We machine and sell spare parts for air jet looms. Weaving mills need a warp beam support: the piece on the loom's side frame that carries one end of the warp beam.

Positions are in mm, forward and up from the beam axis.

1. We need 600 a year, one hand only, at a works cost of at most €110 each.
2. We mill, turn, drill, saw, bend and weld. We buy from foundries, forges, plate cutters, heat treaters and coaters.
3. The beam weighs 1,500 kg full and 50 kg empty, shared by two supports. Its 80 mm journals are set down at least 300 mm behind the working position and rolled forward.
4. With the clamp open, the beam must stay put by its own weight. One weaver must be able to roll an empty beam out with 150 N.
5. A full beam may land suddenly anywhere on the run-in, so count its weight double. The warp pulls 3 kN forward on each support and the clamp lifts with 2 kN. Allow a factor of 3 against breaking, and no lasting bend.
6. The flat frame face has M12 screws at (−221,−133), (−221,−86), (−150,−133), (−150,−86), (0,−133) and (0,−78), an M10 at (78,−1), and 10 mm dowels at (−150,−115) and (0,−115).
7. Our half liner is 100 mm outside, 80 mm bore, and sits 4 to 36 mm off the frame. Its ends are trimmed to suit. Three M6 screws hold it at radius 58, at −73, −5 and 63 degrees from forward.
8. The clamp turns on a 16 mm pin at (−6,72.5), with its side 22 mm off the frame. The latch needs an 18 mm hole at (−331,−67).
9. The room is 520 mm long, 290 mm high and 45 mm out from the frame. One fitter lifts it: 12 kg at most.
10. The let-off gears need the beam axis within 0.15 mm of nominal, measured from the dowels.
11. The loom runs indoors at up to 1,000 picks a minute, in cotton fly, and is cleaned with an air hose.

# The design

**What the beam does to one support**

Half of a full beam is 1,500 × 9.81 / 2 = 7.4 kN, so I design for 7.5 kN. A sudden landing doubles that to 15 kN. The worst place for it is the rear end of the run-in, far behind the frame's last screws at x = −221. In weaving, the same 7.5 kN sits in the seat, together with 3 kN of warp pull forward and 2 kN of lift at the clamp pin. The landing sizes the rear of the support, and the seat and clamp loads size the front.

**One piece, with a straight track and an open hook**

The journal needs a level track that ends in a seat open to the rear. That gives a J lying on its back: a long rail, a cradle, and a hook that rises in front of the journal and carries the clamp.

I consider three ways to make it:

- **A plain steel slab.** It must be 36 mm thick to hold the liner. With an outline of about 57,000 mm², it weighs 57,000 × 36 × 7.85 × 10⁻⁶ = 16 kg, over the 12 kg limit. Milling pockets to lighten it costs machine time on every piece.
- **A thinner plate with a bolted-on bearing block.** This can meet the mass, but it adds a second machined piece and a joint between the dowels and the beam axis, where only 0.15 mm is allowed.
- **A weldment of plate and strip.** The outline alone needs more than a metre of weld, 600 times a year. It then needs the same stress relief and machining as a casting.

A sand casting puts the metal where it works and leaves little but the fitting faces and holes to cut. The cost aim and the volume both favour it. Six hundred a year pays for a resin pattern, but not for forging dies.

**How deep the journal drops**

The track lies 39 mm below the beam axis, so the 80 mm journal drops 1 mm into the liner. To leave, it must climb over an edge that is √(40² − 39²) = 8.9 mm behind its centre. An empty beam needs 490 × 8.9 / 39 = 112 N. A 2 mm drop would need about 161 N, more than the weaver is allowed. With no drop, nothing would hold the beam while the clamp is open.

A 4 mm shoulder on the frame side backs the liner. Its opening is 83 mm, so the journal passes through. Beside the track I relieve the shoulder to 2.5 mm below track level, which keeps the journal from rolling on it. As the journal drops in, it clears the upper end of the shoulder by about 0.8 mm.

**A rail that survives a dropped beam**

The flat of the track ends 356 mm behind the axis. From there to the step, where the body deepens, is 102 mm, so the landing bends that section with 15 kN × 102 mm = 1.53 kN m.

The section is 81 mm deep: a 16 mm rail on top, a 9 mm rim below, both 40 mm wide, and a 12 mm web between them. Its second moment is about 1.32 × 10⁶ mm⁴. That gives 43 MPa of tension at the track and 51 MPa of compression at the rim. A bare 12 mm web of the same depth would see 117 MPa.

Bending falls toward the tip, so the tail can be shallower than the 123 mm body. A cross rib stands above the step, where the rim turns.

Corners concentrate the stress. I estimate about 108 MPa of tension beside the tail boss and 205 MPa of compression in the step, both still to be tested. Grey iron of 250 MPa would keep a factor of only 2.3 in tension. Ductile iron EN-GJS-500-7 gives 4.6 on its 500 MPa strength, and 1.6 on its 320 MPa proof stress in the step. Breaking in compression there takes about 800 MPa, a factor of 3.9. I choose ductile iron and accept its higher price.

**Cradle, hook and clamp lug**

The seat is 100 H8 and 32 mm deep, in a ring 15 mm thick. The ring leaves room for the M6 threads at radius 58, which are 12 mm deep. A diagonal rib ties the ring to the rim. The M10 pad stands almost in line with the warp pull.

The lug is faced at 22 mm, which leaves 18 mm below the rim's height for the clamp. Its neck is 19 mm thick and about 40 mm deep. With 2 kN acting 27 mm from the hook's full-height body, it sees about 11 MPa.

**Holding position on the frame**

The M12 holes are 13.5 mm, so screws alone leave 0.75 mm of play each way, far more than the gears allow. Two 10 H7 dowel holes therefore set the position: a round pin under the cradle, and a diamond pin at x = −150 to take up pitch error.

The screws carry load by friction. At 80 N m, each M12 gives about 80 / (0.2 × 0.012) = 33 kN of clamping and, at a friction of 0.15, 5 kN of grip.

Most screws sit on pads 20 mm thick, and a long rib ties the two M12 pads together. Even with washers under the M12 screws, the heads stay below the 40 mm rim. At pad height the screw at (0,−78) is only 12.3 mm from the ring's outer wall. The 2.5 mm cast fillet leaves 9.8 mm of that flat, so a 20 mm washer would ride on the fillet. A 32 mm spot face clears it and leaves 12 mm of ring.

**What sand and cutter ask of the shape**

The mould parts at the back, and every pocket opens away from it, so no core is needed. The air hose reaches the same open pockets. Outer walls have 1 degree of draft and pockets 2 degrees. Wall roots have 2.5 mm fillets and pocket corners 4.5 mm. The back, track, seat and lug carry 3 mm of stock.

The casting is stress-relieved before cutting, because an open hook can move when its skin comes off. Three hold-down screws, sunk in pilot holes at the tail, lug and cradle pad, leave the whole back free for the cutter. The back is milled and the dowel holes and most screw holes are made in one clamping. The part is then turned over and located on that back and those dowel holes, and the track, seat and pivot are cut together. Edges are broken by hand and the bare iron is oiled, which keeps paint out of the fits.

**Bought parts and fitting**

We buy the raw casting. The screws, dowels, liner, clamp and latch belong to the loom.

1. Clean the frame face, set the support on its dowels and start the screws.
2. Fit the opposite hand and check both seats with a test bar.
3. Tighten the screws crosswise.
4. Push in the liner and screw it fast, then fit the clamp and latch.
5. Roll in a beam and check the gear backlash.

**Check against the brief**

- **Volume and cost:** not costed. The resin pattern, the coreless mould and two milling set-ups serve the aim, but the casting, stress relief and machining must be priced at 600 a year against the €110 before release.
- **Run-in of 300 mm:** met, about 350 mm.
- **Stays by its weight, rolls out empty:** met by calculation, 112 N against 150 N. The price is that a full beam needs about 3.4 kN, so it cannot be rolled back by hand.
- **Strength:** to be tested. The estimates are 4.6 on fracture in tension and 1.6 on proof stress in the step, which is the weakest spot.
- **Frame, liner, clamp and latch:** met at the given positions.
- **Room:** met, 471 × 255 × 40 mm.
- **Mass:** met, about 9 kg.
- **Beam axis:** the seat's position tolerance of 0.1 mm allows an offset of 0.05 mm, a third of the 0.15 mm limit. Whether the rest covers the play of dowels, liner and journal isn't shown; that sum has to be made before release, and the axis is to be gauged on the first pieces.
- **Fly and running:** the pockets can be blown out; joint grip at 1,000 picks a minute is to be tested.

Two more points stay open. I estimate that the screws slip at about 13 kN on the rail's tip, so in a 15 kN landing the dowels take the rest and must be hardened. Their shear and the pressure in their holes are still to be calculated; if either is too high, the joint needs more grip. The buyer must also tell us whether the loom's own dowels are hardened. Nothing is adjustable either, so an error in the frame's dowel holes goes straight to the gears; we need the tolerance of those holes from the buyer too.

design.py (build123d, millimetres) builds the pieces and their assembly, and ends with product, the parts list, where each made piece names the folder of its shop programs. Its other words: bodies: what moves as one, the first standing still; order: each copy with the way it comes from, and how far; stands: false if it is held, hung or bolted down; mounted: what a wall, door or bench holds; part_of: the larger machine; carries: the load of its use; yearly: how many are made in a year; spec: the ratings, loads, sizes and flows of such a product; tolerances: datums, sizes and fits that matter, by piece.

FILE: design.py
from math import cos, radians, sin

from build123d import *


# The origin is on the beam's axis, in the mounting face; the rail runs toward -x.
THICK, WEB, PAD = 40, 12, 20  # heights of the rim, the web, and the ribs and pads
RIM, RAIL, RIB = 9, 16, 9  # walls
DRAFT, POCKET_DRAFT = 1, 2
EDGE_R, ROOT_R, CORNER_R = 1, 2.5, 4.5  # cast edges, roots of walls, corners of pockets
STOCK = 3  # for machining the back, track, seat and lug

JOURNAL_D = 80  # the beam's end, which rolls along the rail into a half liner in the seat
DIP = 1  # the journal drops so far from the track into the liner, where its weight keeps it
RAIL_Y, TAIL_Y, BASE_Y = DIP - JOURNAL_D / 2, -120, -162
TAIL_X, STEP_X, END_R = -360, -254, 8
HOOK_CORNERS = [(38, BASE_Y, 42), (110, -56, 25), (106, 32, 40)]  # x, y, radius
TIP_ANGLE, TIP_REACH, TIP_R = 74, 122, 28

SEAT_D, OPENING_D, SHOULDER = 100, 83, 4  # the seat is ISO 286 H8
RELIEF_RUN, RELIEF_R = 24, 11  # the opening runs out under the track, to keep the journal off the shoulder
RING_R, FACE_R, FACE_Z = 65, 67, 36
FOOT_X, FOOT_RUN = -33, 7  # where the ring's wall rises to the rail's
RAMP_ANGLE, RAMP_FROM, RAMP_TO = 210, 68, 114

LUG_AT, LUG_D, LUG_Z, LUG_ROOT_R, LUG_BEVEL = (-6, 72.5), 39, 22, 2, 0.7
PIVOT_D = 16  # H8, for the pin of the clamp
NECK_CORNERS, NECK_Z, NECK_R = [(-4, 90, 0), (-4, 39.5, 8), (42, 39.5, 0), (42, 87, 0)], 19, 4
TAIL_AT, TAIL_BOSS_D, TAIL_HOLE_D = (-331, -67), 44, 18

CROSS_RIB_X, LONG_RIB_Y, RIB_CORNER_R = -253, -105.5, 4
HOOK_RIB_ANGLE, HOOK_RIB_LENGTH = -45, 67
MID_PAD_X, MID_PAD_NOTCH = (-177, -135), (-144, -78)
CRADLE_PAD_X = (-26, 18)
HOOK_PAD_Y, HOOK_PAD_REACH = (-18, 10), 103

# The cast bolt seats have room for ISO 4762 heads: the M12 on small ISO 7092 washers, the M10 on none.
BOLT_D, HOOK_BOLT_D = 13.5, 12  # ISO 273: M12 medium, M10 coarse
DOWEL_D = 10  # H7, for a hardened ISO 8734 pin under the cradle and a diamond pin in the middle pad
WEB_X, MID_X = -221, -150
UPPER_Y, DOWEL_Y, LOWER_Y = -86, -115, -133
SPOT_AT, SPOT_D, SPOT_Z = (0, -78), 32, 18.5
HOOK_BOLT_AT = (78, -1)
BOLTS = [(WEB_X, LOWER_Y), (WEB_X, UPPER_Y), (MID_X, UPPER_Y), (MID_X, LOWER_Y), (0, LOWER_Y), SPOT_AT]
DOWELS = [(MID_X, DOWEL_Y), (0, DOWEL_Y)]
SCREW_D, SCREW_PITCH = 6, 1  # ISO 261 M6, for the liner's flange
SCREW_R, SCREW_MIDDLE, SCREW_STEP = 58, -5, 68
THREAD_DEPTH, CORE_DEPTH = 12, 16
LEAD_IN, DOWEL_LEAD_IN = 0.5, 1  # chamfers of the seat and pivot, and of the dowel holes
VENTS, VENT_D, VENT_DEPTH = [(-223, -78), (-61, -76), (-61, -132), (38, -98)], 9, 0.3  # prints of the pattern's vents

BEAM_LOAD, WARP_PULL, CLAMP_LOAD = 7500, 3000, 2000  # newtons on one support: full beam, warp, lift on the clamp
LANDING = 2  # the load's factor when a beam is set down suddenly on the rail


def polar(radius, angle):
    return radius * cos(radians(angle)), radius * sin(radians(angle))


SCREWS = [polar(SCREW_R, SCREW_MIDDLE + i * SCREW_STEP) for i in (-1, 0, 1)]


def rounded(*corners):
    """A polygon from corners (x, y, radius)."""
    with BuildSketch() as shape:
        Polygon(*[corner[:2] for corner in corners], align=None)
        for x, y, radius in corners:
            if radius:
                fillet(shape.vertices().sort_by_distance((x, y, 0))[0], radius)
    return shape.sketch


def band(xs, ys):
    """The corners of a rectangle between two x and two y."""
    return [(xs[0], ys[0]), (xs[1], ys[0]), (xs[1], ys[1]), (xs[0], ys[1])]


def sharp(builder):
    """The vertices at which an outline has a kink."""
    edges = builder.wire().order_edges()
    kinks = [b @ 0 for a, b in zip(edges, edges[1:] + edges[:1]) if (a % 1).get_angle(b % 0) > 5]
    return [builder.vertices().sort_by_distance(kink)[0] for kink in kinks]


def level(builder, z):
    """The edges that lie at one height."""
    return builder.edges().filter_by(Plane.XY).filter_by_position(Axis.Z, z - 0.01, z + 0.01)


def drafted(sketch, top, bottom, angle, edge_r=0):
    """A prism that has the sketch's size at its top and widens downward by the angle."""
    with BuildPart() as prism:
        with BuildSketch(Plane.XY.offset(bottom)):
            add(sketch)
        extrude(amount=top - bottom)
        draft(prism.faces().filter_by(Plane.XY, reverse=True), Plane.XY.offset(top), angle)
        if edge_r:
            fillet(level(prism, top), edge_r)
    return prism.part


def make_casting():
    """The raw casting, parted at its back."""
    outline = rounded((0, 0, 0), (0, RAIL_Y + STOCK, 0), (TAIL_X, RAIL_Y + STOCK, END_R + STOCK),
                      (TAIL_X, TAIL_Y, END_R), (STEP_X, TAIL_Y, END_R), (STEP_X, BASE_Y, END_R), *HOOK_CORNERS,
                      (*polar(TIP_REACH, TIP_ANGLE), TIP_R))

    with BuildSketch() as pocket:
        add(outline)
        offset(amount=-RIM)
        Circle(RING_R, mode=Mode.SUBTRACT)
        Polygon((TAIL_X, 0), (TAIL_X, RAIL_Y - RAIL), (FOOT_X - FOOT_RUN, RAIL_Y - RAIL), (FOOT_X, -RING_R),
                (0, -RING_R), (0, 0), align=None, mode=Mode.SUBTRACT)
        with Locations(TAIL_AT):
            Circle(TAIL_BOSS_D / 2, mode=Mode.SUBTRACT)
            Rectangle(TAIL_BOSS_D, RAIL, align=(Align.CENTER, Align.MIN), mode=Mode.SUBTRACT)
        fillet(sharp(pocket), CORNER_R)

    in_rail, in_tail, in_rim = RAIL_Y - 2, TAIL_Y - 2, BASE_Y + 2  # ribs and pads end inside the walls
    with BuildSketch() as ribs:
        Polygon(band((CROSS_RIB_X - RIB / 2, CROSS_RIB_X + RIB / 2), (in_tail, in_rail)), align=None)
        Polygon(band((CROSS_RIB_X, 0), (LONG_RIB_Y - RIB / 2, LONG_RIB_Y + RIB / 2)), align=None)
        Polygon(band(MID_PAD_X, (in_rim, MID_PAD_NOTCH[1])), align=None)
        Polygon(band((MID_PAD_X[0], MID_PAD_NOTCH[0]), (in_rim, in_rail)), align=None)
        Polygon(band(CRADLE_PAD_X, (in_rim, in_rail)), align=None)
        fillet(ribs.vertices(), RIB_CORNER_R)
        Polygon(band((SEAT_D / 2, HOOK_PAD_REACH), HOOK_PAD_Y), align=None)
        with PolarLocations(SEAT_D / 2, 1, HOOK_RIB_ANGLE):
            Rectangle(HOOK_RIB_LENGTH, RIB, align=(Align.MIN, Align.CENTER))

    with BuildPart() as casting:
        # body, and the low neck that carries the lug
        add(drafted(outline, THICK, -STOCK, DRAFT))
        add(drafted(rounded(*NECK_CORNERS), NECK_Z, -STOCK, DRAFT))
        fillet(level(casting, NECK_Z).filter_by(Edge.is_interior), NECK_R)

        # pocket with its ribs and bolt pads
        add(drafted(pocket.sketch, THICK, WEB, -POCKET_DRAFT), mode=Mode.SUBTRACT)
        for rib in ribs.faces():
            add(drafted(rib, PAD, WEB, POCKET_DRAFT, EDGE_R))
        fillet(casting.edges().filter_by(Edge.is_interior).filter_by(
            lambda edge: pocket.face().is_inside((edge.center().X, edge.center().Y))), ROOT_R)
        fillet(level(casting, THICK), EDGE_R)

        # lug, with a cast bevel that outlasts its facing
        with BuildSketch(Plane.XY.offset(-STOCK)), Locations(LUG_AT):
            Circle(LUG_D / 2)
        extrude(amount=STOCK + LUG_Z - LUG_BEVEL, taper=DRAFT)
        fillet(casting.edges(Select.NEW).filter_by(Edge.is_interior), LUG_ROOT_R)
        extrude(casting.faces().sort_by_distance((*LUG_AT, LUG_Z))[0], LUG_BEVEL + STOCK, taper=45)

        # stepped cradle, cast small by its stock
        with BuildPart(mode=Mode.SUBTRACT) as cradle:
            for diameter, top, floor in ((SEAT_D, THICK, SHOULDER + STOCK), (OPENING_D, SHOULDER + STOCK, -STOCK)):
                with BuildSketch(Plane.XY.offset(top)):
                    Circle(diameter / 2 - STOCK)
                extrude(amount=floor - top, taper=DRAFT)
            fillet(level(cradle, SHOULDER + STOCK).sort_by(SortBy.LENGTH)[-1], ROOT_R)
        with Locations([(x, y, WEB) for x, y in VENTS]):
            Cylinder(VENT_D / 2, 2 * VENT_DEPTH, mode=Mode.SUBTRACT)
    return casting.part


def make_support():
    """The casting as machined."""
    upward = (Align.CENTER, Align.CENTER, Align.MIN)
    with BuildPart() as support:
        add(make_casting())
        split(bisect_by=Plane.XY)  # one flat mounting face
        with BuildSketch():  # the rail's track is milled square, and the shoulder relieved beside it
            Polygon(band((TAIL_X - STOCK, 0), (RAIL_Y, 0)), align=None)
            with Locations((-RELIEF_RUN / 2, RELIEF_R - OPENING_D / 2)):
                SlotCenterToCenter(RELIEF_RUN, 2 * RELIEF_R)
        extrude(amount=THICK, mode=Mode.SUBTRACT)

        # opening, cradle face, lug face and spot face; then the ramp and the seat
        for at, diameter, floor in (((0, 0), OPENING_D, 0), ((0, 0), 2 * FACE_R, FACE_Z),
                                    (LUG_AT, LUG_D, LUG_Z), (SPOT_AT, SPOT_D, SPOT_Z)):
            with Locations((*at, floor)):
                Cylinder(diameter / 2, THICK, align=upward, mode=Mode.SUBTRACT)
        with BuildSketch(Plane.XZ.rotated((0, 0, RAMP_ANGLE))):
            Polygon((0, FACE_Z), (RAMP_FROM, FACE_Z), (RAMP_TO, THICK), (0, THICK), align=None)
        extrude(amount=RING_R, both=True, mode=Mode.SUBTRACT)
        with Locations((0, 0, FACE_Z)):
            CounterSinkHole(SEAT_D / 2, SEAT_D / 2 + LEAD_IN, FACE_Z - SHOULDER, counter_sink_angle=90)

        for places, diameter in ((BOLTS, BOLT_D), ([HOOK_BOLT_AT], HOOK_BOLT_D), ([TAIL_AT], TAIL_HOLE_D)):
            with Locations(places):
                Hole(diameter / 2)  # the tail and hook holes go through like the others
        with Locations([Plane((x, y, 0), z_dir=(0, 0, -1)) for x, y in DOWELS]):  # the pins enter from the back
            CounterSinkHole(DOWEL_D / 2, DOWEL_D / 2 + DOWEL_LEAD_IN, counter_sink_angle=90)
        with Locations((*LUG_AT, LUG_Z)):
            CounterSinkHole(PIVOT_D / 2, PIVOT_D / 2 + LEAD_IN, counter_sink_angle=90)
        with Locations([(x, y, FACE_Z) for x, y in SCREWS]):
            CounterBoreHole((SCREW_D - SCREW_PITCH) / 2, SCREW_D / 2, THREAD_DEPTH, CORE_DEPTH)
    return support.part


if __name__ == "__main__":
    support = make_support()
    assembly = Compound(children=[
        Location((0, 0, 0)) * support,  # Support-1
    ])

product = {
    "name": "Warp beam support",
    "part_of": "air jet loom",
    "yearly": 600,
    "pieces": {"Support": {"folder": "support",
                           "material": "ductile iron",  # EN-GJS-500-7
                           "finish": "#9c9b9b bare metal, shot-blasted and oiled"}},  # blasted in fettling
    "bodies": {"frame": ["Support-1"]},
    "order": [{"put": ["Support-1"]}],
    "stands": False,
    "mounted": ["Support-1"],  # by the loom's seven bolts and two dowels; the tail overhangs
    "carries": [{"on": ["Support-1"], "newtons": BEAM_LOAD, "way": [0, -1, 0]}],  # on the loom, -y is down
    "spec": {
        "size": [471, 255, THICK], "grams": 9000, "use": "loom, indoors",
        "rpm": 1000,  # the loom's main shaft, which shakes it; nothing on the support turns
        "mates": [["Support-1", f"M{SCREW_D}"], ["Support-1", f"liner seat {SEAT_D} H8", [0, 0, FACE_Z], [0, 0, 1]]],
        # the beam lies either in the seat, through its liner, or on the rail's tip, never on both
        "loads": [{"on": "Support-1", "newtons": BEAM_LOAD, "way": [0, -1, 0], "at": [0, -SEAT_D / 2, THICK / 2]},
                  {"on": "Support-1", "newtons": LANDING * BEAM_LOAD, "way": [0, -1, 0],
                   "at": [TAIL_X + END_R, RAIL_Y, THICK / 2]},
                  {"on": "Support-1", "newtons": WARP_PULL, "way": [1, 0, 0], "at": [SEAT_D / 2, 0, THICK / 2]},
                  {"on": "Support-1", "newtons": CLAMP_LOAD, "way": [0, 1, 0],
                   "at": [LUG_AT[0], LUG_AT[1] + PIVOT_D / 2, LUG_Z / 2]}],
    },
    "tolerances": {"Support": {
        "general": "ISO 2768-mK",  # machined faces only; cast faces are to ISO 8062 CT10
        "datums": [[MID_X / 2, DOWEL_Y, 0], *[[x + DOWEL_D / 2, y, PAD / 2] for x, y in DOWELS[::-1]]],
        "features": [{"at": [MID_X / 2, DOWEL_Y, 0], "place": 0.05, "ra": 3.2},  # the back is flat within 0.1
                     {"at": [0, 0, PAD], "d": SEAT_D, "size": "H8", "position": 0.1, "ra": 1.6},
                     {"at": [MID_X, RAIL_Y, THICK / 2], "place": 0.1},
                     {"at": [*LUG_AT, LUG_Z / 2], "d": PIVOT_D, "size": "H8", "position": 0.2},
                     *[{"at": [x, y, PAD / 2], "d": DOWEL_D, "size": "H7", "position": 0.03} for x, y in DOWELS]]}},
}
